**Background**

A university robotics team plays football in the adult-size humanoid league and uses the same machines for its research on walking and balance. It needs a soccer playing humanoid robot that walks, finds the ball, kicks and keeps its feet without remote control. Ten a year are to be built, for the team and its partner laboratories.

**Goals**

- 21 controlled axes, as the team's motion software counts them: six in each leg, three in each arm, one in the waist, two in the neck.
- Stand on one leg, with that knee bent 35°, for as long as a referee takes.
- Swing the free knee through 60° in a second.
- See a size 5 ball (220 mm) on the floor from 1 m ahead.
- Carry 0.2 kg in each hand.
- Walk for 15 minutes on one charge. Batteries are changed beside the pitch without tools.
- Limbs can be exchanged between games without cutting wires.

**Constraints**

- Height between 1.2 and 1.6 m; mass 20 kg, ready to play.
- 14.8 V supply, to suit the team's batteries and bench supplies.
- Indoor use on a dry, level floor.
- A handler follows the robot with a safety line, catches it when it falls and lifts it by hand. No moving parts may trap fingers around the waist and hips.
- One push must cut the power to all motors while the computer keeps running.
- This is a premium research machine: function and repair come before cost, but money isn't to be sunk in tooling.
- The maker is a small precision machine shop. It can't pay for moulds or dies at this volume, and its tumbler for deburring takes nothing longer than 150 mm.

## Design

## What one leg has to hold

My link estimates add up to 22.7 kg, or 223 N. That is already over the target, so I size the joints for it.

- **Knee.** With 35° of bend shared evenly, the shank leans 17.5° and the knee stands 290 × sin 17.5° = 87 mm ahead of the ankle. The 19.6 kg above the knee ask 192 N × 0.087 m = 16.7 N m, without end.
- **Hip roll.** The body (10 kg) hangs 85 mm from the standing hip and the free leg (6.35 kg) 170 mm: 19 N m.
- **Ankle.** With all the weight at the toe, 130 mm ahead, pitch needs 29 N m. At the sole's outer edge, 100 mm out, roll needs 22 N m. Both are short peaks.

## Getting that torque from 14.8 V servos

I want bought bus servos with driver and encoder inside, so that a broken drive is exchanged as one unit. The large one peaks at 10 N m. I estimate 3.4 N m without end, limited by heat, still to be tested.

| Drive | Without end, N m | Peak, N m | Verdict |
|---|---|---|---|
| One servo, direct | 3.4 | 10 | too weak for knee, hip roll and ankle |
| One servo, 19:53 teeth | 9.0 | 26.5 | hip yaw, ankle roll, waist |
| Two servos on one 53-tooth wheel | 18.0 | 53 | hip pitch, knee, ankle pitch |
| Two servos on a 73-tooth sector | 24.8 | 73 | hip roll |

The gears are module 1.5 with 9 mm faces. The pinion's profile is shifted by 0.7 module. Without that, the servo's screw holes on their 22 mm circle would come within 0.03 mm of the tooth roots; now 1.1 mm remains.

The arms need less. Medium and short servos drive the shoulders directly, with 6 N m. A small one drives each elbow through 2:1, with 5.7 N m. Two more small ones turn the neck. That makes 29 servos.

## Legs as a plain chain

A parallelogram leg keeps the sole level by itself, but ties the foot's pitch to the pelvis and so costs one of the six axes. I choose a serial chain: thigh 280 mm, shank 290 mm, hips 708 mm above the floor.

At the hip I weigh yaw first against pitch first. Yaw first would make each leg carry its pitch servos. With pitch, roll, yaw, the four pitch servos sit between the pelvis plates and don't swing. All three axes meet at one point. The price is a forbidden corner: with the hip fully back, fully in and turned 15°, the thigh meets the pelvis.

## Two kinds of joint

**Forks** carry knee, ankle pitch and both rolls. Their 6805 bearings stand 101 mm apart. If hip roll's full 73 N m tilts the knee sideways, each takes 73 / 0.101 = 720 N. An overhung pair 32 mm apart would take three times that.

**Drums** carry hip pitch, hip yaw and waist, where a leg's cables must pass through the axis. Wheel and bearing housing are one piece on a hollow shaft with a 20 mm bore. Two 7905 angular-contact bearings stand back to back, with load centres 32 mm apart. I allow 90 N m at the hip, for the roll drive's peak plus weight and jolts: 90 / 0.032 = 2.8 kN each, against a static rating of 5.1 kN.

Shims close each fork without float and set each drum's preload. Hip roll has metal stops at 16° in and 37° out; the other leg joints rely on the controller, which can't hold them once the stop has cut their power. Where a limp leg then ends, also in the forbidden corner, must be worked out before release; joints that would harm plates or cables need metal stops too.

## Feet, head and torso

Each sole measures 260 × 160 mm and reaches 60 mm inward of the ankle, which leaves 50 mm between the feet. A six-axis force sensor sits above it for balance.

The stereo camera tilts 60° down. From about 1.14 m up, its axis then meets the floor some 0.75 m ahead.

The batteries stand at the front of the torso, behind a chest shell that pulls off four ball studs. Computer, stop button and main switch are at the back, in reach of the handler. Two handles and an eye for the safety line sit on the pelvis.

## Making ten a year without moulds

Limbs milled from solid would turn most of each block into chips, and castings need patterns. Flat plates screwed into each other's edges need neither.

| Pieces | Material | Process | What it asks of the shape |
|---|---|---|---|
| Frame plates, 2 to 6 mm | aluminium 6061-T6 | laser-cut, drilled, fits bored, anodised | flat outlines; long plates get 0.3 mm milled edge breaks, as they don't fit the tumbler |
| Soles | aluminium 7075-T6 | laser-cut | flat lattice |
| Wheels, drums | aluminium 7075-T6 | turned, hobbed, hard anodised | room for the hob to run out |
| Leg and waist pinions | 42CrMo4 | turned, hobbed, blackened | hub beside the teeth |
| Hollow shafts, trunnions | aluminium 7075-T6 | turned | seats cut in one chucking |
| Servo brackets, rod blocks | aluminium 6061-T6 | milled | straight tool access |
| Arm rods | aluminium 6061-T6 tube | sawn, cross-drilled | plain ends |
| Handles | aluminium 5052-H32 rod | bent | one bend radius |
| Shells, guards, hands | PA12 | sintered | shells about 2.2 mm thick |

Steel against hard-anodised aluminium doesn't gall and keeps the wheels light. They will wear, and are spares.

## Power, stop and cables

Three 2.7 Ah packs feed the servos through ideal diodes; a fourth feeds the computer. The stop button's two contacts open a relay and a transistor switch in series, so one stuck device can't keep the motors live. A brake resistor burns what the servos feed back.

Each leg has one trunk of 13.9 A, on two 11 A contacts a pole, to fused hub boards in thigh and shank. Each hip pitch and roll servo has its own fused lead. Arms and neck are short chains. The trunks are tied on both sides of hip and knee, and every limb ends in plugs.

## Building and servicing it

Bearings, drums and trunnions are fitted on the bench. The pelvis comes first, with its spine harness, then the torso. The hip frames go on empty, so that a driver reaches the drum's screws between their plates; their servos drop in afterwards. Each leg arrives with its fork open at the rear, slides 8 mm home and is closed with the second cheek. Arms, head, back, batteries and shells follow.

To change a battery, pull off the chest shell, unplug, press the latch and lift.

## Check against the brief

The changes I ask for from here on aren't in the model that follows. It can't be released without the bellows, the guards at hip yaw, knee and ankle and the safety line's shock absorber, nor before the buyer has answered on mass and the servos' maker on bearing life, and it is known where limp legs end.

| Target | Verdict |
|---|---|
| 21 axes | met: 2 × 6 + 2 × 3 + 1 + 2 |
| Height 1.2 to 1.6 m | met: 1.37 m with the head level, 1.39 m at most |
| 20 kg | **missed**: about 23 kg with wiring. Thinner leg plates would save part of the 3 kg but cost stiffness: will the buyer accept 23 kg? |
| One-leg stance, knee at 35° | to be tested: knee 16.7 of 18.0 N m; hip yaw an estimated 8.7 of 9.0 |
| 60° knee swing in 1 s | to be tested: 98°/s without load |
| Ball at 1 m | met: view axis reaches 0.75 m |
| 0.2 kg a hand | met with the upper arm hanging: at 0.255 m the load asks 0.5 N m instead of 1.0, and the arm's own 2.2 shrinks too, so that both stay under the shoulder's rated 2.7. An arm held straight out needs about 3.2 N m (0.9 kg at some 0.25 m, 0.2 kg at 0.515 m), so only briefly. The fingers don't close; a hook-and-loop strap, screwed to the back of each hand, holds the load |
| 15 min walking | to be tested: 8.1 Ah at an estimated 23 A gives 21 min |
| Tool-free battery change | met: the shell's four catches let go at about 15 N each, plugs and latches by hand |
| Limbs exchanged between games, no wires cut | met for the wires; the time is to be tested |
| 14.8 V supply | met: servos and packs are for 14.8 V, the computer takes 12 to 19 V, the force sensors 9 to 24 V |
| Motor stop, computer on | met: one push opens both switches of the servo supply; the computer has its own pack |
| Safety line, lifting by hand | to be tested: M6 eye and two handles |
| No finger traps at waist and hips | **missed**: the hip pitch gears are guarded and hip roll's pinions have a hood. The waist's guard runs all round, as one behind the column alone would leave the front half of the wheel bare. But the hip yaw teeth on top of the thigh are bare, and hip roll closes metal on metal at its stops. Printed guards must cover these teeth, and a firm bellows, printed in TPU, the roll gap; what they take from the hip's travel has to be worked out, and enough inward roll must stay to bring the weight over one foot |
| Cost | not costed; no piece needs a mould or die |
| Play without remote control | to be tested with the team's software; computer, camera and balance sensors are on board |
| Dry, level indoor floor | to be tested: grip of the rubber pads |

These weak spots stay open:

- The pinions sit on the servo outputs without an outer bearing. At a standing knee that is 16.7 / 2 / 0.0398 / cos 20° = about 220 N sideways, so servo bearings will wear. Their life at this load must be asked of the servos' maker before release; if it is too short, the pinions need an outer bearing.
- Knee and ankle teeth are bare too. They need printed guards, whose shape has to be worked out so that they stay clear of the shank at full bend.
- No joint has a brake. After a stop the robot folds, and the safety line must hold it. The handler must hold the line in one hand, never tied to the body, and so short that it is taut before the knees fold far; length, and whether one hand can take the jerk, are to be tested with a dead weight. A weight that comes on suddenly can pull twice its 223 N, about 450 N, and more if the line was slack, so it needs a shock absorber, which isn't in the model yet.
- A knee bent deeper than the brief asks, on one leg, is for short times only. How short must follow from the servos' heat test and be set in the controller.

design.py (build123d, millimetres) builds the pieces and their assembly, and ends with product, the parts list, where each made piece names the folder of its shop programs. Its other words: bodies: what moves as one, the first standing still; joins: how the copies of a body hold; joints: a tree, each at 0 in the pose drawn; stops: copies that meet at the end of a range; couples: gears, screws, belts and cables; order: each copy with the way it comes from, and how far; show: about six seconds of the product at work; yearly: how many are made in a year; spec: the ratings, loads, sizes and flows of such a product; drives: what moves each axis; tools: tool points with their payload; balances: it walks, flies, swims or balances; harnesses: wires and cables with their ends, holds and runs, cut to length. Part 1 of 4:

FILE: design.py
"""Adult-size soccer humanoid with 21 axes."""
import functools
import math
from bisect import bisect
from collections import defaultdict, namedtuple
from contextlib import contextmanager
from itertools import accumulate

from build123d import *


def polar(radius, angle):
    return radius * math.cos(math.radians(angle)), radius * math.sin(math.radians(angle))


def bolt_circle(d, count, start=0):
    return [polar(d / 2, start + k * 360 / count) for k in range(count)]


def grid(us, vs):
    return [(u, v) for u in us for v in vs]


def both(size):
    return -size, size


# ---- Skeleton
LEFT, RIGHT = 1, -1
HIP_X = 85
THIGH, SHANK = 280, 290
ANKLE_DROP = 62  # pitch axis to roll axis
TORSO_Z = 174  # hip axis to the underside of the waist plate
SHOULDER_X, SHOULDER = 175.5, (20, 176)
UPPER_ARM, FOREARM = 260, 165

# ---- Pose and travel, in degrees from the upright stance
WAIST_TURN, HEAD_PAN, HEAD_TILT = 12, 8, 30
LEG_POSE = {LEFT: (59, 16, -7, 70), RIGHT: (24, -7.5, -8, 41)}  # hip forward, hip outward, hip yaw, knee
ARM_POSE = {LEFT: (33, 10, 90), RIGHT: (31, 23, 85)}  # shoulder back, shoulder outward, elbow
TRAVEL = {"waist yaw": (-45, 45), "hip pitch": (-25, 90), "hip roll": (-15, 35), "hip yaw": (-45, 45), "knee": (0, 130),
          "ankle pitch": (-35, 50), "ankle roll": (-25, 25), "shoulder pitch": (-120, 120), "shoulder roll": (0, 100),
          "elbow": (0, 130), "neck pan": (-90, 90), "neck tilt": (-20, 60)}
ROLL_STOPS = (-16, 37)  # a limp hip meets metal here, with both pinions still in mesh

# ---- Stock, screws and fits
SHEET, THIN, CHEEK, STOUT, PLATE = 2, 3, 4, 5, 6
WALL = 2.2  # sintered shells
RELIEF, RELIEF_DEPTH = (28, 28, 5.5), 3.5  # a pocket that lightens a plate
LEAD_IN = 0.5
EDGE_BREAK = 0.3  # milled round both faces of each plate that is too long to tumble
PILOT_PLAY = 0.04  # comes off every spigot
SEAT_GRIP = 0.02  # an N7 seat, where a bearing has a shoulder on one side only
CLEAR = {2: 2.4, 2.5: 2.9, 3: 3.4, 4: 4.5, 5: 5.5}
CLOSE = 2.6  # the servos' M2.5 screws fit their holes, and so hold the gear centres within 0.05
DOWEL, DOWEL_TIGHT, DOWEL_SLIP, DOWEL_REACH = 3, 2.98, 3.02, 5  # ISO 2338 m6, and its reamed holes
PITCH = {2: 0.4, 2.5: 0.45, 3: 0.5, 4: 0.7, 5: 0.8, 6: 1}
CAP_HEAD = {2: (3.8, 1.5), 2.5: (4.5, 2), 3: (5.5, 2.5), 4: (7, 3), 5: (8.5, 4)}  # ISO 4762: head, key
BUTTON_HEAD = {2.5: (4.7, 1.4, 1.5), 3: (5.7, 1.65, 2), 4: (7.6, 2.2, 2.5)}  # ISO 7380: head, height, key
SUNK_HEAD = 2.24  # ISO 10642: head over thread
INSERT_D, INSERT_LENGTH = 4, 6
KEY_HOLE = 6.5  # a driver passes through it
TIE_SLOT = (4.5, 7)  # a cable tie passes through it
TIE_PAIR, THIGH_TIE, BRACE_TIE, ANKLE_TIE, NECK_TIE = grid(both(5), (0,)), (-14, -256), (-12, 9), (-7, -40), (0, 44)
CROSS_POST_D, TIE_BAR, LOOM_POST, HEAD_TIE, CAMERA_TIE = 8, 15, (0, 17), (0, 22), (44, 64)

# ---- Bus servos: the output axis is z, the tail points to +y
Servo = namedtuple("Servo", "name width length thick nose horn boss circle screw mounts idler amps")  # amps: at rated torque
LARGE = Servo("Large", 33.5, 58.5, 46, 14, 28, 10, 22, 2.5, grid(both(13.5), (16, 40)), False, 2.3)
MEDIUM = Servo("Medium", 40, 61, 41, 14, 28, 10, 22, 2.5, grid(both(16), (14, 42)), True, 1.4)
SHORT = Servo("Short", 40, 47, 41, 14, 28, 10, 22, 2.5, grid(both(16), (14, 28)), True, 0.9)
SMALL = Servo("Small", 36, 51, 36, 12, 22, 8, 16, 2, grid(both(14), (12, 34)), True, 0.7)
PEAK = {"Large": (10, 46), "Medium": (6, 63), "Short": (6, 45), "Small": (3, 67)}  # N m, and rpm without load
RATED_SHARE, MESH_EFFICIENCY = 0.45, 0.95
HORN_HEIGHT, HORN_GAP, BOSS_HEIGHT, HORN_ROOM = 4, 0.3, 1.5, 1.5
SERVO_SHAFT, SERVO_THREAD, SOCKET_Z = 8, 7, 9

# ---- Spur stages: hard-anodised wheels, in legs and waist against steel pinions, brushed with a tacky PTFE gear grease
Stage = namedtuple("Stage", "module pinion wheel face hub shift")  # shift: of the pinion's profile, in modules; the wheel's is the opposite
LEG_STAGE, ELBOW_STAGE = Stage(1.5, 19, 53, 9, 4, 0.7), Stage(1, 30, 60, 6, 3, 0)  # tooth counts
ROLL_STAGE = LEG_STAGE._replace(wheel=73)
SECTOR_TEETH, SECTOR_CLOCK, SECTOR_RECESS, SECTOR_BOSS_D, SECTOR_BLEND = 23, 45, 92, 99, 7
BACKLASH = 0.1  # off each tooth; the coat takes 0.03 of it
CENTRES, ELBOW_CENTRES, ROLL_CENTRES = (s.module * (s.pinion + s.wheel) / 2 for s in (LEG_STAGE, ELBOW_STAGE, ROLL_STAGE))
WHEEL_WEB, WHEEL_RECESS, WHEEL_BOSS_D, WHEEL_BORE = 4, 63, 69, 30
WHEEL_TIP, SECTOR_TIP = (s.module * (s.wheel / 2 + 1 - s.shift) for s in (LEG_STAGE, ROLL_STAGE))
PINION_TIP = LEG_STAGE.module * (LEG_STAGE.pinion / 2 + 1 + LEG_STAGE.shift)
PINION_HUB_D, PINION_BORE, PINION_HOLE = 26.6, 16, 2.7
GUARD_GAP, GUARD_RIM, GUARD_ROOF, GUARD_EAR = 0.8, 1.6, 1.4, 12  # no finger passes between a guard and the tooth tips
WHEEL_RING = bolt_circle(58, 24, 7.5)


def mesh_offset(across, centres=CENTRES):
    """How far a pinion stands from the joint's axis one way, if it stands so far across."""
    return math.sqrt(centres ** 2 - across ** 2)


# ---- The joint that legs and waist share, measured from the middle of its servos
Bearing = namedtuple("Bearing", "name bore outside width shoulder")
MAIN, SHOULDER_BEARING, ELBOW_BEARING = Bearing("6805", 25, 37, 7, 28.8), Bearing("6806", 30, 42, 7, 33.8), Bearing("688", 8, 16, 5, 10.6)
# Two of 25 degrees stand back to back, their load centres 32 apart: the hip's peak of 90 N m is 2.8 kN on each, against a static rating of 5.1.
DRUM_BEARING = Bearing("7905", 25, 42, 9, 31)
INSIDE = LARGE.thick / 2
OUTSIDE = INSIDE + PLATE
EDGE = INSIDE + PLATE / 2
TOOTH_FACE = INSIDE + HORN_HEIGHT + LEG_STAGE.hub + LEG_STAGE.face  # the outer face of every pinion and of its wheel
WHEEL_BOSS = 2  # room for the pinion's screw heads
FORK = TOOTH_FACE + WHEEL_BOSS
SPIGOT, LIP_BORE, COLLAR = 1.8, 33, 28.5
FLANGE_D, FLANGE_CIRCLE = 58, 48
FLANGE, WHEEL_DOWELS = bolt_circle(FLANGE_CIRCLE, 6), bolt_circle(FLANGE_CIRCLE, 2, 90)
CAP_D, CAP = 56, 8
CAP_TAIL, CAP_TAIL_R = 26, 22
KEEPERS = bolt_circle(41.8, 4, 45)
SHIM = 0.5  # chosen from 0.1 to 1 by the measured widths of fork and link, so that each fork closes with neither float nor load on the balls
TRUNNION = FORK + CHEEK + CAP + SHIM - OUTSIDE
TRUNNION_HEAD, TRUNNION_GRIP, TRUNNION_PILOT, TRUNNION_BORE, TRUNNION_SCREWS = 1.5, 24.5, 10, 6.5, bolt_circle(17, 4, 45)
FORK_SHIFT = 8  # an open fork comes on so far forward that its trunnion clears the screw heads of the link
DRUM, DRUM_SEATS, DRUM_RECESS, PRELOAD = 21, (-4, 12), 4, 0.02
DRUM_END = TOOTH_FACE + DRUM
# Each pair's end float is clocked with a 0.6 shim in it; the shim that stays, from a set in steps of 0.01, is thinner by that float and the preload.
PRELOAD_SHIM = 0.48
DRUM_SCREWS, DRUM_DOWELS = [polar(25, s * a) for a in (45, 90, 135) for s in both(1)], grid(both(EDGE), (0,))
SHAFT_FLANGE, SHAFT_BLEND, SHAFT_COLLAR, SHAFT_PILOT, CABLE_BORE, SHAFT_THREAD = 5, 38, 30, 24, 20, 25
NUT_D, NUT, NUT_ROOM = 37, 6, 38.5
YOKE_TOP, YOKE_WIDTH, YOKE_SCREWS, YOKE_DOWELS = 41, 60, (-26, -18, 0, 18, 26), both(9)
YOKE_Z = -YOKE_TOP - PLATE / 2

# ---- Pelvis and waist
PELVIS_TOP, PELVIS_FRONT = 106, 33
PAIR, STACK, STACK_TOP = 41, LARGE.width + 0.5, 47.5
# Output, heading of the tail, hip that it drives. The stack stands high, so that a leg that swings back and in passes under it
PELVIS_SERVOS = [((-15, mesh_offset(15)), 90, RIGHT),
                 *(((mesh_offset(STACK_TOP - k * STACK), STACK_TOP - k * STACK), 0, hip) for k, hip in enumerate((LEFT, RIGHT, LEFT)))]
HIP_GUARD_SPAN, HIP_GUARD_SCREW, TRUNK_TIE = (-98, 140), 23, (9, 80)  # the pelvis nose covers the rest of each wheel
PELVIS_TOP_SCREWS, NOSE_SCREWS = (-17, 16, 34), (12, 74, 86)
COLUMN_D, COLUMN, COLUMN_WALL, COLUMN_PILOT = 76, 48, 3, 4
COLUMN_SCREWS = [polar(35, a) for a in (-10, 10, 170, 190)]
WAIST_SERVO_Z = PLATE + INSIDE
COLUMN_WEB = TORSO_Z + WAIST_SERVO_Z - DRUM_END - PELVIS_TOP - PLATE
BRACKET_X, BRACKET_SCREWS = 46, (-20, -2, 16, 34, 52, 70)
HANDLE_D, HANDLE_Y, HANDLE_SPAN, HANDLE_Z = 14, -32, 114, 10
HANDLE_STUB, HANDLE_RISE, HANDLE_LEG, HANDLE_BEND, HANDLE_THREAD = 16, 36, 18, 28, 12
EYE_Y = 122  # the tether rises behind the back cover, clear of the waist gears

# ---- Hip block, thigh, shank, ankle and foot
HIP_SERVOS = [((x, mesh_offset(x, ROLL_CENTRES)), -90) for x in (8, 8 + PAIR)]
HIP_BACK = DRUM_END + PLATE - HIP_X
HIP_TOP, HIP_BOTTOM, HIP_SPAN, HIP_CORNER = 87, -29.5, (-33, 44), (70, 62)
HIP_SIDE_SCREWS, HIP_LID_SCREWS, HIP_COVER_SCREWS = (-25.5, -19, 19, 25.5), (-27, -14, 28.5), (15, 58)
HIP_POSTS, HIP_BAR = grid((-27, -17), (40, 54)), (-10, -14)
HIP_DOME_Z, HIP_DOME_D, HIP_DOME = 33, 56, 12
HIP_APRON, HIP_APRON_STEP = (59, 37), 28
YAW_SERVO_Z = -YOKE_TOP - PLATE - DRUM_END
YAW_SERVO = ((0, CENTRES), -90)
THIGH_TOP, THIGH_FRONT, THIGH_BACK = YAW_SERVO_Z + INSIDE, -30, 73
KNEE_SERVOS = [((y, mesh_offset(y) - THIGH), 90) for y in (0, PAIR)]
THIGH_TOP_SCREWS = (-24, 24, 44, 64)
THIGH_ROW = [-104 - 11 * k for k in range(7)] + [-191, -202, -223]
GUARD_TOP, GUARD_SCREWS = -238, (-246, -266)
THIGH_POCKETS = grid((-11, 10), (-116, -137)) + [(0, -196), (41, -214)]
STRIP, STRIP_SCREW, THIGH_BAR = 24, (54, -94), (-14, -94)
THIGH_HUB, THIGH_RELIEF, SHANK_HUB = (8, -153), (6, -166), (0, -167)
SHANK_SLOTS = [(-51, -60), (-65, -104), (-112, -148), (-166, -204)]
BRACE_Y, BRACE_Z, BRACE_HEIGHT, BRACE_SCREWS = 25, -129, 34, both(10)
ANKLE_SERVOS = [((y, mesh_offset(y) - SHANK), 90) for y in both(PAIR / 2)]
SHANK_SPACERS = grid(both(22), (-155,)) + grid((-20, 0, 20), (-212,))
SHANK_DOWELS = grid(both(24.5), (-196,))
SHANK_EDGE, SHANK_OUTSIDE = INSIDE + STOUT / 2, INSIDE + STOUT
SHIN_Y, SHIN_SPAN, SHIN_ROW = 42, (-237, -188), [-194 - 12 * k for k in range(4)]
KNEE_DISC = 43
ANKLE_SERVO = ((0, CENTRES - ANKLE_DROP), -90)
ANKLE_SCREWS = (-29, -36, -43)
SENSOR_D, SENSOR = 80, 20
SENSOR_TOP, SENSOR_BOTTOM = bolt_circle(50, 4, 45), bolt_circle(64, 4, 45)
SOLE_LENGTH, SOLE_IN, SOLE_OUT, SOLE_CORNER = 260, 60, 100, 40
SOLE_COLUMNS, SOLE_PITCH, SOLE_RIB = (-38, 0, 38, 77), 14, 4
PAD, PAD_D, PADS = 4, 20, grid((-48, 48), both(119)) + grid((89,), both(81))
FOOT = YOKE_TOP + PLATE + SENSOR + STOUT + PAD

# ---- Torso
WAIST_SERVO = ((0, CENTRES), 180)
WAIST_GUARD_SCREWS = grid(both(36.5), (32,)) + grid(both(31), (-35,))
POSTS, POST = grid(both(45), (-30, 22)), 30
DECK = 2 * PLATE + POST
FRAME_X, FRAME_FRONT, FRAME_BACK, FRAME_TOP = 122, -30, 88, 203
SIDE_X = FRAME_X - PLATE / 2
FRAME_ROW, FRAME_COLUMN = (-22, 30, 78), (62, 112, 162)
HOUSING_D, HOUSING, HOUSING_PILOT, HOUSING_SCREWS = 58, 10, 36, [polar(25, a) for a in (0, 180, 270)]
HUB_START = FRAME_X - PLATE + HORN_HEIGHT
BRACKET_WALL, SPOT_FACE, BRACKET_ROOM = 3, 1, 3.5  # room for the screw heads between a bracket and its servo
HUB_LENGTH = SHOULDER_X - SHORT.width / 2 - BRACKET_ROOM - BRACKET_WALL - HUB_START
CHEST_POSTS, CHEST_POST = grid(both(85), (86, 168)), 44
BALL_D, BALL_HEIGHT, BALL_THREAD, BALL_SHANK = 8, 9, 5, 8  # ball stud DIN 71803 C8
CATCH_D, CATCH, CATCH_SEAT, CATCH_BARB = 11, 23.5, 19, 0.4  # about 15 N pulls one off its ball
COVER_SCREWS, COVER_DEPTH = grid(both(92), (60, 128)), 16
STOP_BUTTON, MAIN_SWITCH = (-82, 168), (109, 52)
SUPPLY_AT, SUPPLY_BODY, SUPPLY_SCREWS = (-97, 58), (11.4, 22.4), grid((0,), both(16))  # XT90 panel socket
SIDE_COVER, SIDE_COVER_AT, SIDE_COVER_SCREWS = (52, 58, 12), (16, 115), grid((0,), both(19))
VENT_D, VENT, VENT_AT, VENT_SCREWS = 44, 8, (58, 78), grid(both(17.5), (0,))
COMPUTER, COMPUTER_Z, VESA = (117, 112, 38), 118, grid(both(37.5), both(37.5))  # VESA 75
PACK, SMALL_PACK, PACK_X, PACK_Y = (30, 35, 105), (30, 35, 72), (51, 17, -17, -51), -60
TRAY, TRAY_FLOOR, TRAY_RIM, TRAY_FLARE, TRAY_PLAY, CUSHION, TRAY_SCREWS = (138, 41), 3, 64, 1.2, 0.3, 2, grid(both(75), both(9))
PACKS, PACK_TOP = (PACK, PACK, PACK, SMALL_PACK), TRAY_FLOOR + CUSHION + PACK[2]
FREE_CUSHION = 3  # a latched pack squeezes the foam by a third
LATCH, LATCH_ROOT, LATCH_HOOK, LATCH_SLIT = 16, 52, 2.5, 1
RESISTOR, RESISTOR_FOOT, RESISTOR_AT, RESISTOR_SCREWS = (46, 30, 12), 62, (80, 142), grid(both(27), (0,))
IMU_AT, IMU_SCREWS = (62, 32), grid(both(15), (0,))
BOARD, BOARD_HOLE, SPACER = 1.6, 3.2, 5
HUB_BOARD, HUB_HOLES = (70, 36), grid(both(29), (0,))
POWER_BOARD, POWER_HOLES, POWER_AT = (152, 138), [*grid((-72, 0, 72), (-65, 8, 65)), (-38, 65)], (-38, 117)
CONTROL_BOARD, CONTROL_HOLES, CONTROL_AT = (72, 64), grid(both(32), both(28)), (77, 88)
# height, half width, front, fullness
CHEST = [(-4, 84, -74, 3.4), (8, 104, -90, 3.6), (24, 121, -103, 3.8), (60, 137, -117, 4.5), (110, 141, -122, 4.9), (166, 141, -120, 5.0),
         (188, 141, -111, 4.8), (204, 140, -93, 4.8), (214, 137, -74, 4.8), (220, 124, -56, 4.8), (224, 102, -36, 4.8), (226, 84, -20, 4.8)]
CHEST_MIDDLE, CHEST_CREASE = 12, 2.5
CHEST_HEM = 1  # the width of the blunt lower rim
CHEST_EDGE = [(-31, 240), (-31, 172), (-12, 132), (22, 106), (18, 62), (2, 34), (-30, -10)]

# ---- Sockets on the boards
VOLTS = 14.8
SERVO_PINS, TRUNK_PINS, IMU_PINS = ["GND", "VSERVO", "A", "B"], ["GND", "VSERVO", "A", "GND", "VSERVO", "B"], ["+3V3", "SCL", "SDA", "GND"]
BUS_PINS = ["GND", *(f"{line}{bus}" for bus in (1, 2, 3, 4) for line in "AB"), "SENSE", "PC_SENSE", "PACKS_OK"]
STOP_PINS, SWITCH_PINS = ["COIL", "RUN", "STOP", "RUN"], ["RUN", "GND", "PC_ON", "GND"]
HUB_SOCKETS = {"J1": (-14, 5), "J2": (-14, -10), "J3": (3, 8), "J4": (3, -3), "J5": (18, -3)}  # trunk in, trunk out, three servo leads
TRUNK_PEGS = grid(both(4.2), (6.4,))  # of a right-angle Mini-Fit header
INLETS, INLET_ROW = (-60, -38, -16, 14), 53
WALK_AMPS, DUTY_AMPS, BRAKE_OHMS = 23, 42, 1
Outlet = namedtuple("Outlet", "number x y bus trunk amps")
SHANK_AMPS, ARM_AMPS = 3 * LARGE.amps + 0.1, MEDIUM.amps + SHORT.amps + SMALL.amps
LEG_AMPS = SHANK_AMPS + 3 * LARGE.amps
UPPER_ROW, LOWER_ROW = -48, -63
OUTLETS = {"left arm": Outlet(11, -67, UPPER_ROW, 3, False, ARM_AMPS), "left leg": Outlet(12, -50, UPPER_ROW, 1, True, LEG_AMPS),
           "neck": Outlet(13, -33, UPPER_ROW, 4, False, 2 * SMALL.amps), "right leg": Outlet(14, -16, UPPER_ROW, 2, True, LEG_AMPS),
           "waist": Outlet(15, 50, UPPER_ROW, 4, False, LARGE.amps), "right arm": Outlet(16, 67, UPPER_ROW, 3, False, ARM_AMPS)}
HIP_LEADS = ["hip pitch 1", "hip pitch 2", "hip roll 1", "hip roll 2"]
OUTLETS |= {f"{side} {name}": Outlet(13 + 4 * bus + k, start + 15 * k, LOWER_ROW, bus, False, LARGE.amps)
            for bus, (side, start) in enumerate((("left", -59), ("right", 12)), 1) for k, name in enumerate(HIP_LEADS)}

# ---- Arms
ROD_D, ROD_SPREAD, FORE_ROD_D, FORE_ROD_SPREAD, ROD_WALL = 16, 15, 12, 9, 1
SOCKET, BLOCK, BLOCK_SCREW, BLOCK_THREAD, ROD_PLAY = 16, 26, 5, 8, 0.1
ARM_BLOCK_Z, ELBOW_BLOCK_Z, FORE_BLOCK_Z = 28, 66, 40
ARM_BLOCK = (25, SHORT.thick + 2 * HORN_HEIGHT)
ELBOW_BLOCK = (SMALL.thick, ARM_BLOCK[1])
FORE_BLOCK = (20, SMALL.thick + 2 * HORN_HEIGHT)
EAR_SCREWS, ELBOW_SCREWS = both(5), both(10)
ELBOW_SERVO = ((0, ELBOW_CENTRES), 0)
ELBOW_PILOT, ELBOW_WHEEL_SCREWS = 20, bolt_circle(24, 4, 45)
ELBOW_FACE = SMALL.thick / 2 + THIN
EAR_FACE = FORE_BLOCK[1] / 2 + THIN
PIN = 2 * EAR_FACE + ELBOW_STAGE.face
COVER_R, COVER_LOBE, COVER_HEIGHT = 35, 22, 16
WRIST, HAND_BACK, HAND_SCREWS = (34, 20, 24), 17, [(-9, -54), (0, -66), (9, -54)]
STRAP, STRAP_WIDTH, STRAP_Z, STRAP_REACH = 1.5, 25, -60, (-23, 28)  # it passes between thumb and fingertips

# ---- Neck and head
PAN_Z = FRAME_TOP + CHEEK + SMALL.thick / 2
TILT_Z = SMALL.thick / 2 + HORN_HEIGHT + BRACKET_WALL + BRACKET_ROOM + SMALL.width / 2
NECK_X, NECK_SPAN, NECK_ROW, NECK_FEET = SMALL.width / 2 + 0.5 + STOUT / 2, (-13, 20), (-11, 0, 11), (3, 15)
HEAD_EAR_X, HEAD_EAR_SCREWS = SMALL.thick / 2 + HORN_HEIGHT + STOUT / 2, (-10, 0, 10)
HEAD_PLATE_Z, HEAD_PLATE_X = 83, 80
VISOR_SCREWS, HELMET_SCREWS = (-52, -28), (6, 30)
CAMERA, CAMERA_Y, CAMERA_SCREWS, EYES = (140, 24, 26), -52, both(40), both(60)
LENS, EYE_BORE, EYE_FLARE = 14, 21, 35  # the dished eyes leave the camera its 110 degrees
# height above the tilt axis, half width, front, back, fullness; the shell leans back on its frame by HEAD_TILT
HEAD = [(6, 12, -94, -80, 2.6), (8, 38, -105, -69, 2.8), (13, 61, -114, -60, 2.8), (21, 79, -122, -51, 2.8), (31, 91, -130, -42, 2.8), (45, 100, -137, -30, 2.8),
        (64, 107, -142, -13, 2.8), (102, 108, -138, 18, 2.8), (142, 99, -121, 35, 2.7), (180, 79, -96, 43, 2.4), (206, 57, -68, 42, 2.2),
        (220, 42, -47, 37, 2.1), (229, 29, -30, 30, 2.0), (235, 16, -14, 20, 2.0), (237, 6, -3, 10, 2.0)]
TEMPLE, TEMPLE_R, TEMPLE_SPAN, TEMPLE_PORT, HELMET_PORTS = (-120, 55), 105, (-94, -40), (-78, 122), [(68, 52), (34, 204)]
VISOR_BROW = [(-156, 27), (-131, 35), (-111, 50), (-93, 74)]
VISOR_CHEEK = [(-93, 74), (-60, 69), (-42, 47), (-56, -5)]
FIN_AT, FIN_X, FIN_RAKE, FIN_SPLAY, FIN = (-58, 105), 131, 24, 6, (116, 20, 8)
FIN_SCREWS = both(8)

X, Y, Z = Vector(1, 0, 0), Vector(0, 1, 0), Vector(0, 0, 1)
ON_FLOOR = (Align.CENTER, Align.CENTER, Align.MIN)
HANGING = (Align.CENTER, Align.CENTER, Align.MAX)


# ======== Features ========
def at(point, z=Z, x=None):
    """A place with its z axis along z. Plates across x take (y, z) as their own (x, y)."""
    return Plane(point, x_dir=x or (Y if abs(Vector(z).X) > 0.9 else X), z_dir=z).location


def outline(corners, radius=3):
    with BuildSketch(mode=Mode.PRIVATE) as sketch:
        turning = sum(a[0] * b[1] - a[1] * b[0] for a, b in zip(corners, [*corners[1:], corners[0]]))
        Polygon(*(corners if turning > 0 else corners[::-1]), align=None)
        if radius:
            fillet(sketch.vertices(), radius)
    return sketch.sketch


def panel(u0, u1, v0, v1, radius=3):
    return outline([(u0, v0), (u1, v0), (u1, v1), (u0, v1)], radius)


def pear(r0, r1, reach):
    """A circle at the origin, another at y = reach, and their tangents."""
    way = math.copysign(1, reach)
    rise = (r0 - r1) / reach
    run = math.sqrt(1 - rise ** 2)
    with BuildSketch(mode=Mode.PRIVATE) as sketch:
        with BuildLine():
            near = ThreePointArc((-r0 * run, r0 * rise), (0, -way * r0), (r0 * run, r0 * rise))
            far = ThreePointArc((r1 * run, reach + r1 * rise), (0, reach + way * r1), (-r1 * run, reach + r1 * rise))
            Line(near @ 1, far @ 0)
            Line(far @ 1, near @ 0)
        make_face()
    return sketch.sketch


def teeth(module, count, shift=0):
    """Involute teeth of 20 degrees, one of them on +x."""
    pitch_r = module * count / 2
    base, flank = pitch_r * math.cos(math.radians(20)), pitch_r + shift * module
    root, tip, thick = flank - 1.25 * module, flank + module, module * (math.pi / 2 + 2 * shift * math.tan(math.radians(20))) - BACKLASH
    involute = lambda r: math.tan(math.acos(base / r)) - math.acos(base / r)
    half = lambda r: math.degrees(thick / (2 * pitch_r) + involute(pitch_r) - involute(max(r, base)))
    with BuildSketch(mode=Mode.PRIVATE) as sketch:
        edges = []
        for k in range(count):
            middle = k * 360 / count
            up, down = ([polar(r, middle + s * half(r)) for r in (root, flank, tip)] for s in (-1, 1))
            edges += [Edge.make_three_point_arc(*up), Edge.make_line(up[2], down[2]), Edge.make_three_point_arc(*down[::-1]),
                      Edge.make_line(down[0], polar(root, middle + 360 / count - half(root)))]
        add(Face(Wire(edges)))
    return sketch.sketch


def plate(sketch, thickness):
    extrude(sketch, thickness / 2, both=True)


def windows(*sketches):
    for sketch in sketches:
        extrude(sketch, 30, both=True, mode=Mode.SUBTRACT)


def turned(corners, mode=Mode.ADD):
    """Revolves (diameter, z) corners about z; a third number chamfers that corner."""
    points, spots = [], [Vector(c[0] / 2, c[1]) for c in corners]
    for k, (corner, spot) in enumerate(zip(corners, spots)):
        beside = (spots[k - 1], spots[(k + 1) % len(spots)])
        points += [spot + (other - spot).normalized() * corner[2] for other in beside] if len(corner) > 2 else [spot]
    revolve(Plane.XZ * outline([(p.X, p.Y) for p in points], 0), Axis.Z, mode=mode)


def holes(spots, d):
    with Locations(*spots):
        Hole(d / 2)


def bores(points, out, d, depth):
    with Locations(*[at(p, out) for p in points]):
        Cylinder(d / 2, depth, align=HANGING, mode=Mode.SUBTRACT)


def drilled(points, out, d, depth):
    """Blind holes that end in the drill's point."""
    bores(points, out, d, depth)
    with Locations(*[at(p, out) * Pos(0, 0, -depth) for p in points]):
        Cone(0, d / 2, 0.3 * d, align=HANGING, mode=Mode.SUBTRACT)


def tapped(points, out, size=3, depth=8):
    """Blind threads in the face that looks along out, with the core hole running on."""
    bores(points, out, size, depth)
    drilled(points, out, size - PITCH[size], depth + 3 * PITCH[size])


def countersunk(spots, size, z, out=Z):
    with Locations(*[at((*spot, z), out) for spot in spots]):
        CounterSinkHole(CLEAR[size] / 2, SUNK_HEAD * size / 2, counter_sink_angle=90)


def tie_slots(spots):
    with BuildSketch(mode=Mode.PRIVATE) as sketch:
        with Locations(*spots):
            SlotOverall(TIE_SLOT[1], TIE_SLOT[0], rotation=90)
    windows(sketch.sketch)


def reliefs(spots, face):
    """Pockets in that face of a plate which looks along face."""
    with BuildSketch(Plane.XY.offset(face * PLATE / 2), mode=Mode.PRIVATE) as sketch:
        with Locations(*spots):
            RectangleRounded(*RELIEF)
    extrude(sketch.sketch, RELIEF_DEPTH, dir=-face * Z, mode=Mode.SUBTRACT)


def servo_mounts(servo, output, heading):
    (c, s), (u, v) = polar(1, heading), output
    return [(u + x * s + y * c, v - x * c + y * s) for x, y in servo.mounts]


def servo_seats(servo, seats, horn=True):
    holes([spot for seat in seats for spot in servo_mounts(servo, *seat[:2])], CLOSE)
    if horn:
        holes([seat[0] for seat in seats], servo.horn + HORN_ROOM)


def horn_holes(servo):
    return bolt_circle(servo.circle, 8)


def horn_screws(servo):
    return horn_holes(servo)[1::2]


def horn_seat(servo):
    holes(horn_screws(servo), CLEAR[servo.screw])
    holes([(0, 0)], servo.boss + 0.2)


def shifted(spots, by):
    return [(u + by[0], v + by[1]) for u, v in spots]


def trunnion_seat(centre=(0, 0)):
    holes([centre], TRUNNION_PILOT)
    holes(shifted(TRUNNION_SCREWS, centre), 3)


def flange_seat(bore, hole):
    holes([(0, 0)], bore)
    holes(FLANGE, hole)


def section(z, half, front, back, fullness, crease=0, count=32):
    """A level outline of a shell: 2 is an ellipse, 5 nearly square. A crease stands out by so much where the front meets each side."""
    power = lambda v: math.copysign(abs(v) ** (2 / fullness), v)
    fine = [Vector(half * power(math.sin(t)), (front + back) / 2 + (back - front) / 2 * power(math.cos(t)), z) for t in (k * math.pi / 400 for k in range(801))]
    run = [0, *accumulate((b - a).length for a, b in zip(fine, fine[1:]))]
    spots = [(bisect(run, s := run[-1] * k / count) - 1, s) for k in range(count)]
    points = [fine[i] + (fine[i + 1] - fine[i]) * ((s - run[i]) / (run[i + 1] - run[i])) for i, s in spots]
    if not crease:
        return Wire([Edge.make_spline(points, periodic=True, parameters=list(range(count + 1)))])
    corner = round(0.36 * count)
    for s in both(1):
        points[s * corner] += Vector(s * 0.8, -0.6) * crease
    spans = (points[corner:1 - corner], points[-corner:] + points[:corner + 1])
    return Wire([Edge.make_spline(span, parameters=list(range(len(span)))) for span in spans])


def evened(rows, count=26):
    """Rows at even steps, on curves that pass through the given ones without overshoot."""
    steps = [math.hypot(b[0] - a[0], max(abs(v - u) for u, v in zip(a[1:4], b[1:4]))) for a, b in zip(rows, rows[1:])]
    rates = [[(v - u) / h for u, v in zip(a, b)] for a, b, h in zip(rows, rows[1:], steps)]
    slopes = [rates[0], *([2 * p * q / (p + q) if p * q > 0 else 0 for p, q in zip(a, b)] for a, b in zip(rates, rates[1:])), rates[-1]]
    out = []
    for i in range(count):
        s, k = i * sum(steps) / (count - 1), 0
        while k < len(steps) - 1 and s > steps[k]:
            s, k = s - steps[k], k + 1
        t, h = s / steps[k], steps[k]
        out.append([(1 + 2 * t) * (1 - t) ** 2 * a + t * (1 - t) ** 2 * h * p + t * t * (3 - 2 * t) * b + t * t * (t - 1) * h * q
                    for a, b, p, q in zip(rows[k], rows[k + 1], slopes[k], slopes[k + 1])])
    return out


def skin(rows, wall=0.0, closed=False, **shape):
    """A smooth body through level rows; with a wall, the room inside it, which runs past both ends unless they are closed."""
    rows = evened(rows)
    if wall:
        inner = []
        for k, row in enumerate(rows):
            a, b = rows[max(k - 1, 0)], rows[min(k + 1, len(rows) - 1)]
            flares = [way * (b[i] - a[i]) / (b[0] - a[0]) for i, way in ((1, 1), (2, -1), (3, 1))]
            mean = sum(flares) / 3
            lift = wall * mean / math.hypot(1, mean) if closed else (k == len(rows) - 1) - (k == 0)
            inner.append((row[0] + lift, *(v + way * (lift * f - wall * math.hypot(1, f)) for v, way, f in zip(row[1:4], (1, -1, 1), flares)), row[4]))
        rows = inner
    return Solid.make_loft([section(*row, **shape) for row in rows])


# ======== Pieces that the joints share ========
def wheel_teeth(stage):
    return teeth(stage.module, stage.wheel, -stage.shift)


def wheel_body():
    """It lies on its boss, which brings its teeth in line with the pinion's."""
    Cylinder(WHEEL_BOSS_D / 2, WHEEL_BOSS, align=ON_FLOOR)
    extrude(Pos(0, 0, WHEEL_BOSS) * wheel_teeth(LEG_STAGE), LEG_STAGE.face)
    bores([(0, 0, WHEEL_WEB)], -Z, WHEEL_RECESS, LEG_STAGE.face)
    flange_seat(WHEEL_BORE, CLEAR[4])
    holes(WHEEL_RING, 3.5)
    holes(WHEEL_DOWELS, DOWEL_SLIP)


def make_wheel():
    with BuildPart() as wheel:
        turned([(0, 0), (0, -SPIGOT), (MAIN.outside - PILOT_PLAY, -SPIGOT, LEAD_IN), (MAIN.outside - PILOT_PLAY, 0)])
        wheel_body()
    return wheel.part


def make_ankle_wheel():  # two dowels centre it
    with BuildPart() as wheel:
        wheel_body()
    return wheel.part


def pinion_body(stage, servo, hub_d, hole):
    turned([(0, 0), (hub_d, 0, 0.3), (hub_d, stage.hub), (0, stage.hub)])
    extrude(Pos(0, 0, stage.hub) * teeth(stage.module, stage.pinion, stage.shift), stage.face)
    holes([(0, 0)], servo.boss)
    holes(horn_holes(servo), hole)


def make_pinion():
    with BuildPart() as gear:
        pinion_body(LEG_STAGE, LARGE, PINION_HUB_D, PINION_HOLE)
        bores([(0, 0, BOSS_HEIGHT)], -Z, PINION_BORE, LEG_STAGE.hub + LEG_STAGE.face)
    return gear.part


def gear_guard(outputs, ears, height, bore, span=None):
    """A shroud that lies on the servos' plate and follows a wheel and its pinions, all round or between two headings about the wheel's axis."""
    meshes = lambda gap: [Rot(0, 0, math.degrees(math.atan2(-u, v))) * pear(WHEEL_TIP + gap, PINION_TIP + gap, CENTRES) for u, v in outputs]
    for shroud in meshes(GUARD_GAP + GUARD_RIM):
        extrude(shroud, height, dir=Z)
    with Locations(*ears):
        Cylinder(GUARD_EAR / 2, THIN, align=ON_FLOOR)
    for room in meshes(GUARD_GAP):
        extrude(room, height - GUARD_ROOF, dir=Z, mode=Mode.SUBTRACT)
    if span:
            extrude(outline([(0, 0), *(polar(2 * CENTRES, span[0] + k * (span[1] - span[0]) / 4) for k in range(5))], 0), height, mode=Mode.INTERSECT)
    holes([(0, 0)], bore)
    holes(ears, CLEAR[3])


def sector_blank():
    """A flange with a fan toward +x that ends in two tooth gaps."""
    tip, half = SECTOR_TIP, 180 * SECTOR_TEETH / ROLL_STAGE.wheel
    with BuildSketch(mode=Mode.PRIVATE) as blank:
        Circle(tip)
        Polygon((0, 0), polar(2 * tip, -half), polar(2 * tip, half), align=None, mode=Mode.INTERSECT)
        Circle(FLANGE_D / 2)
        fillet([v for v in blank.vertices() if v.X > 0 and math.hypot(v.X, v.Y) < tip - 1], SECTOR_BLEND)
    return blank.sketch


def make_roll_sector():
    with BuildPart() as sector:
        Cylinder(SECTOR_BOSS_D / 2, WHEEL_BOSS, align=ON_FLOOR)
        extrude(Pos(0, 0, WHEEL_BOSS) * wheel_teeth(ROLL_STAGE), ROLL_STAGE.face)
        extrude(sector_blank(), WHEEL_BOSS + ROLL_STAGE.face, mode=Mode.INTERSECT)
        turned([(0, 0), (0, -SPIGOT), (MAIN.outside - PILOT_PLAY, -SPIGOT, LEAD_IN), (MAIN.outside - PILOT_PLAY, 0)])
        bores([(0, 0, WHEEL_WEB)], -Z, SECTOR_RECESS, ROLL_STAGE.face)
        holes([(0, 0)], WHEEL_BORE)
        holes(bolt_circle(FLANGE_CIRCLE, 12, SECTOR_CLOCK), CLEAR[4])  # six for the left hip, six for the right
    return sector.part


def make_trunnion():
    top, pilot = TRUNNION + TRUNNION_HEAD, TRUNNION_PILOT - PILOT_PLAY
    with BuildPart() as trunnion:
        turned([(TRUNNION_BORE, -3), (pilot, -3, LEAD_IN), (pilot, 0), (MAIN.bore, 0, LEAD_IN), (MAIN.bore, TRUNNION), (COLLAR, TRUNNION),
                (COLLAR, top, LEAD_IN), (TRUNNION_BORE, top)])
        holes(TRUNNION_SCREWS, CLEAR[3])
        bores([(*spot, top) for spot in TRUNNION_SCREWS], Z, 6, top - TRUNNION_GRIP)
    return trunnion.part


def cap_seat():
    floor, pilot, seat = CAP - MAIN.width, MAIN.outside - PILOT_PLAY, MAIN.outside - SEAT_GRIP
    turned([(0, 0), (0, -SPIGOT), (pilot, -SPIGOT, LEAD_IN), (pilot, 0)])
    turned([(0, -SPIGOT), (LIP_BORE, -SPIGOT), (LIP_BORE, floor), (seat, floor), (seat, CAP - LEAD_IN), (seat + 2 * LEAD_IN, CAP), (0, CAP)], Mode.SUBTRACT)
    holes(FLANGE, 4)


def make_round_cap():
    with BuildPart() as cap:
        turned([(0, 0), (CAP_D, 0, LEAD_IN), (CAP_D, CAP, 1), (0, CAP)])
        cap_seat()
    return cap.part


def make_oval_cap():
    with BuildPart() as cap:
        extrude(pear(CAP_D / 2, CAP_TAIL_R, CAP_TAIL), CAP, dir=Z)
        cap_seat()
        holes(KEEPERS, 3)
    return cap.part


def make_bearing_drum():
    """Wheel and bearing housing in one, so that the teeth run true to the seats."""
    near, far, seat, body = DRUM_SEATS[0] + DRUM_BEARING.width, DRUM_SEATS[1], DRUM_BEARING.outside - SEAT_GRIP, FLANGE_D - PILOT_PLAY
    floor = DRUM_RECESS - LEG_STAGE.face
    with BuildPart() as drum:
        extrude(wheel_teeth(LEG_STAGE), -LEG_STAGE.face)
        turned([(0, 0), (body, 0), (body, DRUM, LEAD_IN), (0, DRUM)])
        bores([(0, 0, -LEG_STAGE.face)], -Z, WHEEL_RECESS, DRUM_RECESS)
        turned([(0, floor), (seat + 2 * LEAD_IN, floor), (seat, floor + LEAD_IN), (seat, near), (seat - 4, near), (seat - 4, far), (seat, far),
                (seat, DRUM - LEAD_IN), (seat + 2 * LEAD_IN, DRUM), (0, DRUM)], Mode.SUBTRACT)
        tapped([(*spot, DRUM) for spot in DRUM_SCREWS], Z, 4, 11.5)
        drilled([(*spot, DRUM) for spot in DRUM_DOWELS], Z, DOWEL_SLIP, DOWEL_REACH + 1.5)
    return drum.part


def make_bearing_spacer():  # with its shim it is shorter than the drum's lip, so that the ring nut preloads the pair by just that much
    return make_ring(DRUM_BEARING.bore + 0.1, SHAFT_COLLAR, DRUM_SEATS[1] - DRUM_SEATS[0] - DRUM_BEARING.width - PRELOAD - PRELOAD_SHIM)


SHAFT_SHOULDER = TOOTH_FACE - OUTSIDE + DRUM_SEATS[0]
SHAFT_JOURNAL, SHAFT_END = DRUM_END - OUTSIDE - 1, DRUM_END - OUTSIDE + NUT


def make_hollow_shaft():  # a cone leads the leg's bending moment into the flange
    pilot = SHAFT_PILOT - PILOT_PLAY
    with BuildPart() as shaft:
        turned([(CABLE_BORE, -2, 1), (pilot, -2, LEAD_IN), (pilot, 0), (FLANGE_D + 2, 0), (FLANGE_D + 2, SHAFT_FLANGE), (SHAFT_BLEND, SHAFT_FLANGE),
                (SHAFT_COLLAR, SHAFT_SHOULDER - LEAD_IN), (SHAFT_COLLAR, SHAFT_SHOULDER), (DRUM_BEARING.bore, SHAFT_SHOULDER),
                (SHAFT_THREAD, SHAFT_END, 0.7), (CABLE_BORE, SHAFT_END, 1)])
        countersunk(FLANGE, 4, SHAFT_FLANGE)
    return shaft.part


def make_ring_nut():
    with BuildPart() as nut:
        turned([(SHAFT_THREAD, 0), (SHAFT_COLLAR, 0), (SHAFT_COLLAR, 1), (NUT_D, 1), (NUT_D, NUT, LEAD_IN), (SHAFT_THREAD, NUT)])
        bores([(*spot, NUT) for spot in bolt_circle(31, 4)], Z, 3.2, 3.5)  # for a pin spanner
    return nut.part


def make_yoke_cheek():
    with BuildPart() as cheek:
        Cylinder(YOKE_WIDTH / 2, CHEEK)
        plate(panel(*both(YOKE_WIDTH / 2), YOKE_Z - 5, 0, 0), CHEEK)
        fillet(cheek.edges().filter_by(Axis.Z).group_by(Axis.Y)[0], 3)
        flange_seat(MAIN.outside, CLEAR[4])
        holes(grid(YOKE_SCREWS, (YOKE_Z,)), CLEAR[3])
        holes(grid(YOKE_DOWELS, (YOKE_Z,)), DOWEL_SLIP)
    return cheek.part


def yoke_floor():
    plate(panel(*both(YOKE_WIDTH / 2), *both(FORK), 1), PLATE)
    for s in both(1):
        tapped(grid(YOKE_SCREWS, (s * FORK,)), s * Y, depth=9)
        drilled(grid(YOKE_DOWELS, (s * FORK,)), s * Y, DOWEL_TIGHT, 7.5)


def make_hip_yoke_base():
    with BuildPart() as base:
        yoke_floor()
        holes([(0, 0)], NUT_ROOM)
        countersunk(DRUM_SCREWS, 4, PLATE / 2)
        holes(DRUM_DOWELS, DOWEL_TIGHT)
    return base.part


def post(d, length, size, top_size=None):
    with BuildPart() as piece:
        turned([(0, 0), (d, 0, LEAD_IN), (d, length, LEAD_IN), (0, length)])
        tapped([(0, 0, length)], Z, top_size or size, 9)
        tapped([(0, 0, 0)], -Z, size, 9)
    return piece.part


def make_cross_post():
    return post(CROSS_POST_D, 2 * INSIDE, 3)


def make_tie_bar():  # braces two plates, and holds a leg's trunk
    with BuildPart() as bar:
        plate(panel(*both(INSIDE), *both(TIE_BAR / 2), 1), PLATE)
        tie_slots(TIE_PAIR)
        for s in both(1):
            tapped([(s * INSIDE, 0)], s * X, depth=9)
    return bar.part


# ======== Pelvis and waist ========
def pitch_outputs(hip):
    return [output for output, _, driven in PELVIS_SERVOS if driven == hip]


def hip_guard_screws(hip):
    return [shifted([output], polar(HIP_GUARD_SCREW, tail))[0] for output, tail, driven in PELVIS_SERVOS if driven == hip]


def pelvis_side(hip):
    """Only the horns of its own hip pass through it."""
    with BuildPart() as side:
        Cylinder(PELVIS_FRONT, PLATE)
        plate(outline([(-PELVIS_FRONT, -3), (-PELVIS_FRONT, PELVIS_TOP), (42, PELVIS_TOP), (42, 76), (54, 65), (71, 65), (97, 31), (97, -38.5),
                       (30, -38.5), (0, -30)]), PLATE)
        flange_seat(SHAFT_PILOT, 4)
        servo_seats(LARGE, PELVIS_SERVOS, horn=False)
        holes(pitch_outputs(hip), LARGE.horn + HORN_ROOM)
        holes(hip_guard_screws(hip), 3)
        windows(panel(TRUNK_TIE[0] + 3, 35, 72, 90), *[Pos(*output) * Rot(0, 0, tail) * panel(16, 38, -9, 5 if tail else 9)
                                                       for output, tail, driven in PELVIS_SERVOS if driven != hip])
        tie_slots(shifted(TIE_PAIR[:1], TRUNK_TIE))
        tapped(grid(PELVIS_TOP_SCREWS, (PELVIS_TOP,)), Y)
        tapped(grid((-PELVIS_FRONT,), NOSE_SCREWS), -X)
    return side.part


def make_left_pelvis_side():
    return pelvis_side(LEFT)


def make_right_pelvis_side():
    return pelvis_side(RIGHT)


def hip_guard(hip):
    """It is no taller than the pinions' screw heads, which turn in its roof, so that the yoke passes it at full inward roll."""
    with BuildPart() as guard:
        gear_guard(pitch_outputs(hip), hip_guard_screws(hip), FORK - OUTSIDE, FLANGE_D + 2 * GUARD_GAP, HIP_GUARD_SPAN)
        holes(pitch_outputs(hip), LARGE.horn)
        bores([spot for seat in PELVIS_SERVOS for spot in servo_mounts(LARGE, *seat[:2])], -Z, 5.5, THIN)
        if hip == RIGHT:
            mirror(about=Plane.XY, mode=Mode.REPLACE)
    return guard.part


def make_left_hip_guard():
    return hip_guard(LEFT)


def make_right_hip_guard():
    return hip_guard(RIGHT)


def make_waist_guard():
    """It hangs under the waist plate, between the handles, and closes all round the column."""
    with BuildPart() as guard:
        gear_guard(WAIST_SERVO[:1], WAIST_GUARD_SCREWS, FORK - OUTSIDE + GUARD_ROOF, COLUMN_D + 2 * GUARD_GAP)
        bores(servo_mounts(LARGE, *WAIST_SERVO), -Z, 5.5, SHEET)
        mirror(about=Plane.XY, mode=Mode.REPLACE)
    return guard.part


def make_pelvis_top():
    with BuildPart() as top:
        half = [(50, HANDLE_Y - 10), (50, HANDLE_Y + HANDLE_SPAN + 10), (12, EYE_Y + 12)]
        plate(outline(half + [(-x, y) for x, y in half[::-1]]), PLATE)
        windows(panel(-19, 19, -25, 22, 8), panel(-19, 19, 48, 92, 8))
        countersunk(grid(both(EDGE), PELVIS_TOP_SCREWS), 3, PLATE / 2)
        holes(COLUMN_SCREWS, CLEAR[3])
        holes(grid(both(BRACKET_X), BRACKET_SCREWS), CLEAR[3])
        holes([(0, EYE_Y)], 6)
    return top.part


def make_pelvis_nose():
    """Closes the spine's front and guards the two hip wheels."""
    with BuildPart() as nose:
        half = [(PELVIS_FRONT + THIN, 10), (42, 10), (44, 12), (44, FORK), (41.5, FORK), (41.5, 13), (PELVIS_FRONT + THIN, 13), (PELVIS_FRONT + THIN, OUTSIDE), (PELVIS_FRONT, OUTSIDE)]
        rim = outline([(x, -r) for r, x in half] + [(-x, -r) for r, x in half[::-1]], 0)
        revolve(Rot(-38, 0, 0) * rim, Axis.X, 118)
        with Locations((0, -PELVIS_FRONT + 20, 0)):
            Box(2 * OUTSIDE + 1, 40, PELVIS_TOP, align=ON_FLOOR, mode=Mode.SUBTRACT)
        with Locations((0, -PELVIS_FRONT - THIN / 2, 0)):
            Box(2 * OUTSIDE, THIN, PELVIS_TOP - 0.5, align=ON_FLOOR)
        extrude(Plane.XZ * panel(-8, 8, 52, 94, 4), 50, mode=Mode.SUBTRACT)
        seats = [(x, -PELVIS_FRONT - THIN, z) for x, z in grid(both(EDGE), NOSE_SCREWS)]
        bores(seats, -Y, CLEAR[3], THIN)
        bores(seats, Y, 6.4, 10)
    return nose.part


def make_waist_column():
    skirt = COLUMN_D - 2 * COLUMN_WALL
    with BuildPart() as column:
        turned([(FLANGE_D + 2, 0, LEAD_IN), (COLUMN_D, 0, LEAD_IN), (COLUMN_D, COLUMN, 1), (skirt, COLUMN, LEAD_IN), (skirt, COLUMN_WEB + COLUMN_PILOT),
                (FLANGE_D, COLUMN_WEB + COLUMN_PILOT, LEAD_IN), (FLANGE_D, COLUMN_WEB), (NUT_ROOM, COLUMN_WEB), (NUT_ROOM, COLUMN_WEB - PLATE), (FLANGE_D + 2, COLUMN_WEB - PLATE)])
        holes(DRUM_SCREWS, CLEAR[4])
        tapped(COLUMN_SCREWS, -Z, 3, 11)
    return column.part


def make_handle_bracket():
    with BuildPart() as bracket:
        plate(panel(HANDLE_Y - 10, HANDLE_Y + HANDLE_SPAN + 10, 0, 36), PLATE)
        windows(panel(-22, 21, 14, 30), panel(29, 72, 14, 30))
        holes(grid((HANDLE_Y, HANDLE_Y + HANDLE_SPAN), (HANDLE_Z,)), CLEAR[5])
        tapped(grid(BRACKET_SCREWS, (0,)), -Y)
    return bracket.part

def make_handle():
    slope = Vector(polar(1, HANDLE_RISE)[0], 0, polar(1, HANDLE_RISE)[1])
    stub = X * HANDLE_STUB
    knee = stub + Vector(slope.Z, 0, 1 - slope.X) * HANDLE_BEND
    corner = knee + slope * HANDLE_LEG
    grip = corner + (slope + Y) * HANDLE_BEND
    far = lambda p: Vector(p.X, HANDLE_SPAN - p.Y, p.Z)
    with BuildPart() as handle:
        with BuildLine() as path:
            Line((0, 0, 0), stub)
            TangentArc(stub, knee, tangent=X)
            Line(knee, corner)
            TangentArc(corner, grip, tangent=slope)
            Line(grip, far(grip))
            TangentArc(far(grip), far(corner), tangent=Y)
            Line(far(corner), far(knee))
            TangentArc(far(knee), far(stub), tangent=-slope)
            Line(far(stub), Y * HANDLE_SPAN)
        with BuildSketch(Plane.YZ):
            Circle(HANDLE_D / 2)
        sweep(path=path.wire())
        tapped([(0, 0, 0), (0, HANDLE_SPAN, 0)], -X, 5, HANDLE_THREAD)
    return handle.part


# ======== Legs ========
def yoke_face(x, roll):
    """The height of the yoke base's top face at x outward of the roll axis."""
    cos, sin = polar(1, roll)
    return (x * sin - YOKE_TOP) / cos


def make_hip_side():
    """Its lower edge is the hip roll's inward stop."""
    with BuildPart() as side:
        plate(panel(*both(OUTSIDE + 1), yoke_face(HIP_BACK - PLATE, ROLL_STOPS[0]), -HIP_BOTTOM, 2), PLATE)
        holes([(0, 0)], NUT_ROOM)
        holes(DRUM_SCREWS, CLEAR[4])
        holes(DRUM_DOWELS, DOWEL_TIGHT)
        holes(grid(both(EDGE), HIP_SIDE_SCREWS), CLEAR[3])
    return side.part


def make_hip_plate():
    """Its slanted lower edge is the hip roll's outward stop. The servos' horns drop into its notches once it is screwed to the drum."""
    (near, far), outer, (cos, sin) = HIP_SPAN, HIP_CORNER[0], polar(1, ROLL_STOPS[1])
    heel = (HIP_BOTTOM * cos + YOKE_TOP) / sin
    with BuildPart() as piece:
        plate(outline([(HIP_BACK, HIP_BOTTOM), (heel, HIP_BOTTOM), (outer, yoke_face(outer, ROLL_STOPS[1])), HIP_CORNER, (far, HIP_TOP), (near, HIP_TOP),
                       (near, 34), (HIP_BACK, 34)], 0), PLATE)
        corners = piece.edges().filter_by(Axis.Z).sort_by_distance((HIP_BACK, 34))
        fillet(corners[1:], 1.5)
        fillet(piece.edges().filter_by(Axis.Z).sort_by_distance((HIP_BACK, 34))[0], 3.5)
        trunnion_seat()
        servo_seats(LARGE, HIP_SERVOS)
        windows(*[Pos(*output) * panel(*both((LARGE.horn + HORN_ROOM) / 2), 0, HIP_TOP, 0) for output, _ in HIP_SERVOS])
        holes([*HIP_POSTS, HIP_BAR], CLEAR[3])
        tapped(grid((HIP_BACK,), HIP_SIDE_SCREWS), -X)
        drilled([(HIP_BACK, 0)], -X, DOWEL_SLIP, DOWEL_REACH + 1.5)
        tapped(grid(HIP_LID_SCREWS, (HIP_TOP,)), Y, depth=6)
        tapped([(outer, HIP_COVER_SCREWS[0])], X, depth=5)
        bores([(outer, HIP_COVER_SCREWS[1])], X, 3, 8)
    return piece.part


def hip_cover(side):
    """A domed skin over the outer servo, which runs on behind the block as a hood over both pinions, and in front as an apron over the notches."""
    (outer, corner), far, top, front = HIP_CORNER, HIP_SPAN[1], HIP_TOP + THIN, OUTSIDE + 1.3
    room = [(-20, -10), (outer, -10), (outer, corner + 1), (far, top - WALL), (-20, top - WALL)]
    radius = (HIP_DOME_D ** 2 / 4 + HIP_DOME ** 2) / (2 * HIP_DOME)
    with BuildPart() as dome:
        with Locations((outer + WALL + HIP_DOME - radius, 0, HIP_DOME_Z)):
            Sphere(radius, rotation=(0, 0, 180))
            Sphere(radius - WALL, rotation=(0, 0, 180), mode=Mode.SUBTRACT)
        split(bisect_by=Plane.YZ.offset(outer + WALL))
    with BuildPart() as cover:
        skin_line = outline([(-14, -5), (outer + WALL, -5), (outer + WALL, corner + 2), (far + 1, top), (-14, top)], 2)
        extrude(Plane.XZ.offset(front) * skin_line, front + FORK + 1 + WALL, dir=Y)
        fillet(cover.edges().group_by(Axis.Y)[-1], 1.5)
        extrude(Plane.XZ * outline(room, 0), FORK + 1, both=True, mode=Mode.SUBTRACT)
        extrude(Plane.XZ * panel(-20, far + LEAD_IN, 0, top + 1, 0), OUTSIDE + 1.5, both=True, mode=Mode.SUBTRACT)  # round the lid
        extrude(Plane.XZ * outline([(-20, 33), (12, 33), (31, 17), (50, -8), (-20, -8)], 0), 60, both=True, mode=Mode.SUBTRACT)  # where the cheek swings
        hem = [(HIP_SPAN[0], HIP_APRON[0]), *grid((HIP_APRON_STEP,), HIP_APRON), (outer + WALL, HIP_APRON[1])]
        extrude(Plane.XZ.offset(front) * outline([*hem, (outer + WALL, corner + 2), (far + 1, top), (HIP_SPAN[0], top)], 2), WALL, dir=-Y)
        bores([(outer + WALL, 0, HIP_DOME_Z)], X, HIP_DOME_D - 8, WALL)
        add(dome.part)
        bores([(outer + WALL, y, z) for y, z in grid(both(EDGE), HIP_COVER_SCREWS)], X, CLEAR[3], WALL)
        if side == RIGHT:
            mirror(about=Plane.YZ, mode=Mode.REPLACE)
    return cover.part


def make_left_hip_cover():
    return hip_cover(LEFT)


def make_right_hip_cover():
    return hip_cover(RIGHT)


def make_hip_lid():
    with BuildPart() as lid:
        plate(panel(*HIP_SPAN, *both(OUTSIDE + 1)), THIN)
        holes(grid(HIP_LID_SCREWS, both(EDGE)), CLEAR[3])
    return lid.part


def make_thigh_top():
    with BuildPart() as top:
        plate(panel(*both(OUTSIDE), THIGH_FRONT, THIGH_BACK, 2), PLATE)
        flange_seat(SHAFT_PILOT, 4)
        servo_seats(LARGE, [YAW_SERVO])
        bores([(*spot, PLATE / 2) for spot in servo_mounts(LARGE, *YAW_SERVO)], Z, 5.2, PLATE / 2)
        holes(grid(both(EDGE), THIGH_TOP_SCREWS), CLEAR[3])
    return top.part


def thigh_side(face):
    """The pockets lie in the face that looks along face; the horns pass through the plate on the right."""
    with BuildPart() as side:
        with Locations((0, -THIGH)):
            Cylinder(-THIGH_FRONT, PLATE)
        plate(outline([(THIGH_FRONT, -THIGH - 1), (THIGH_FRONT, THIGH_TOP), (THIGH_BACK, THIGH_TOP), (63, -186), (63, -264), (15, -THIGH - 25), (0, -THIGH - 1)], 1), PLATE)
        trunnion_seat((0, -THIGH))
        servo_seats(LARGE, KNEE_SERVOS, horn=face < 0)
        windows(panel(24, 60, -124, -108), outline([(45, -131), (64, -131), (45, -165)], 4), outline([(24, -188), (56, -188), (57, -160)], 4))
        with BuildSketch(Plane.XY.offset(face * PLATE / 2)):
            with Locations(*THIGH_POCKETS):
                RectangleRounded(18, 18, 3.5)
        extrude(amount=-face * PLATE / 2, mode=Mode.SUBTRACT)
        if face < 0:
            reliefs([THIGH_RELIEF], face)
            holes(shifted(HUB_HOLES, THIGH_HUB), 3)
            tie_slots(shifted(TIE_PAIR, THIGH_TIE))
        else:
            reliefs([THIGH_RELIEF, *shifted([output for output, _ in KNEE_SERVOS], (0, -2))], -face)
            holes(shifted(HUB_HOLES, THIGH_HUB), KEY_HOLE)
            holes([STRIP_SCREW], 3)
        holes([THIGH_BAR], CLEAR[3])
        tapped([(0, THIGH_FRONT - THIGH)], -Y, depth=6)
        tapped(grid(THIGH_TOP_SCREWS, (THIGH_TOP,)), Y)
        tapped(grid((THIGH_FRONT,), [*THIGH_ROW, *GUARD_SCREWS]), -X, depth=6)
    return side.part


def make_thigh_plain_side():
    return thigh_side(1)


def make_thigh_drive_side():
    return thigh_side(-1)


def make_thigh_strip():
    with BuildPart() as strip:
        plate(panel(THIGH_FRONT, THIGH_BACK, THIGH_TOP + PLATE - STRIP, THIGH_TOP + PLATE - LEAD_IN, 2), THIN)
        countersunk([THIGH_BAR, STRIP_SCREW], 3, THIN / 2)
    return strip.part


def make_thigh_front():
    with BuildPart() as front:
        plate(panel(*both(OUTSIDE + 1), GUARD_TOP + 0.5, THIGH_TOP + PLATE, 2), THIN)
        holes(grid(both(EDGE), THIGH_ROW), CLEAR[3])
    return front.part


def make_knee_guard():
    """A box over the thigh's round end, as wide as the thigh's front, so that the knee wheel runs clear of its flank."""
    face, end = THIGH_FRONT - THIN, THIGH_FRONT - THIGH - THIN
    with BuildPart() as guard:
        with BuildSketch(Plane.YZ):
            add(outline([(THIGH_FRONT, GUARD_TOP), (face, GUARD_TOP), (face, end + 8), (face + 8, end), (6, end), (6, -THIGH), (THIGH_FRONT, -THIGH)], 1))
            with Locations((0, -THIGH)):
                Circle(-THIGH_FRONT, mode=Mode.SUBTRACT)
            add(panel(THIGH_FRONT, 10, -THIGH, GUARD_TOP, 0), mode=Mode.SUBTRACT)
        extrude(amount=OUTSIDE + 1, both=True)
        extrude(Plane.YZ * outline([(THIGH_FRONT, GUARD_TOP), (THIGH_FRONT, end + 9), (face + 9, end + THIN), (10, end + THIN), (10, GUARD_TOP)], 0),
                INSIDE, both=True, mode=Mode.SUBTRACT)
        bores([(x, face, z) for x, z in grid(both(EDGE), GUARD_SCREWS)], -Y, CLEAR[3], THIN)
        bores([(x, 0, end) for x in both(EDGE)], -Z, CLEAR[3], 2 * THIN)
    return guard.part


def shank_lattice(disc):
    with BuildPart() as side:
        plate(pear(OUTSIDE, OUTSIDE, -SHANK), CHEEK)
        if disc:
            Cylinder(KNEE_DISC, CHEEK)
        for z in (0, -SHANK):
            holes([(0, z)], MAIN.outside)
            countersunk(shifted(FLANGE, (0, z)), 4, -CHEEK / 2, -Z)
        windows(*[panel(s * 3.5, s * 20, *slot) for s in both(1) for slot in SHANK_SLOTS])
        holes(shifted(grid(both(BRACE_Y), BRACE_SCREWS), (0, BRACE_Z)), CLEAR[3])
        holes(SHANK_SPACERS, CLEAR[4])
        holes(SHANK_DOWELS, DOWEL_SLIP)
    return side.part


def make_shank_side():
    return shank_lattice(False)


def make_shank_wheel_side():
    """Its knee end is a disc that stands out past the wheel's teeth."""
    return shank_lattice(True)


def make_shin_plate():
    with BuildPart() as shin:
        plate(panel(*both(OUTSIDE + 1), *SHIN_SPAN, 2), SHEET)
        holes(grid(both(SHANK_EDGE), SHIN_ROW), CLEAR[3])
    return shin.part
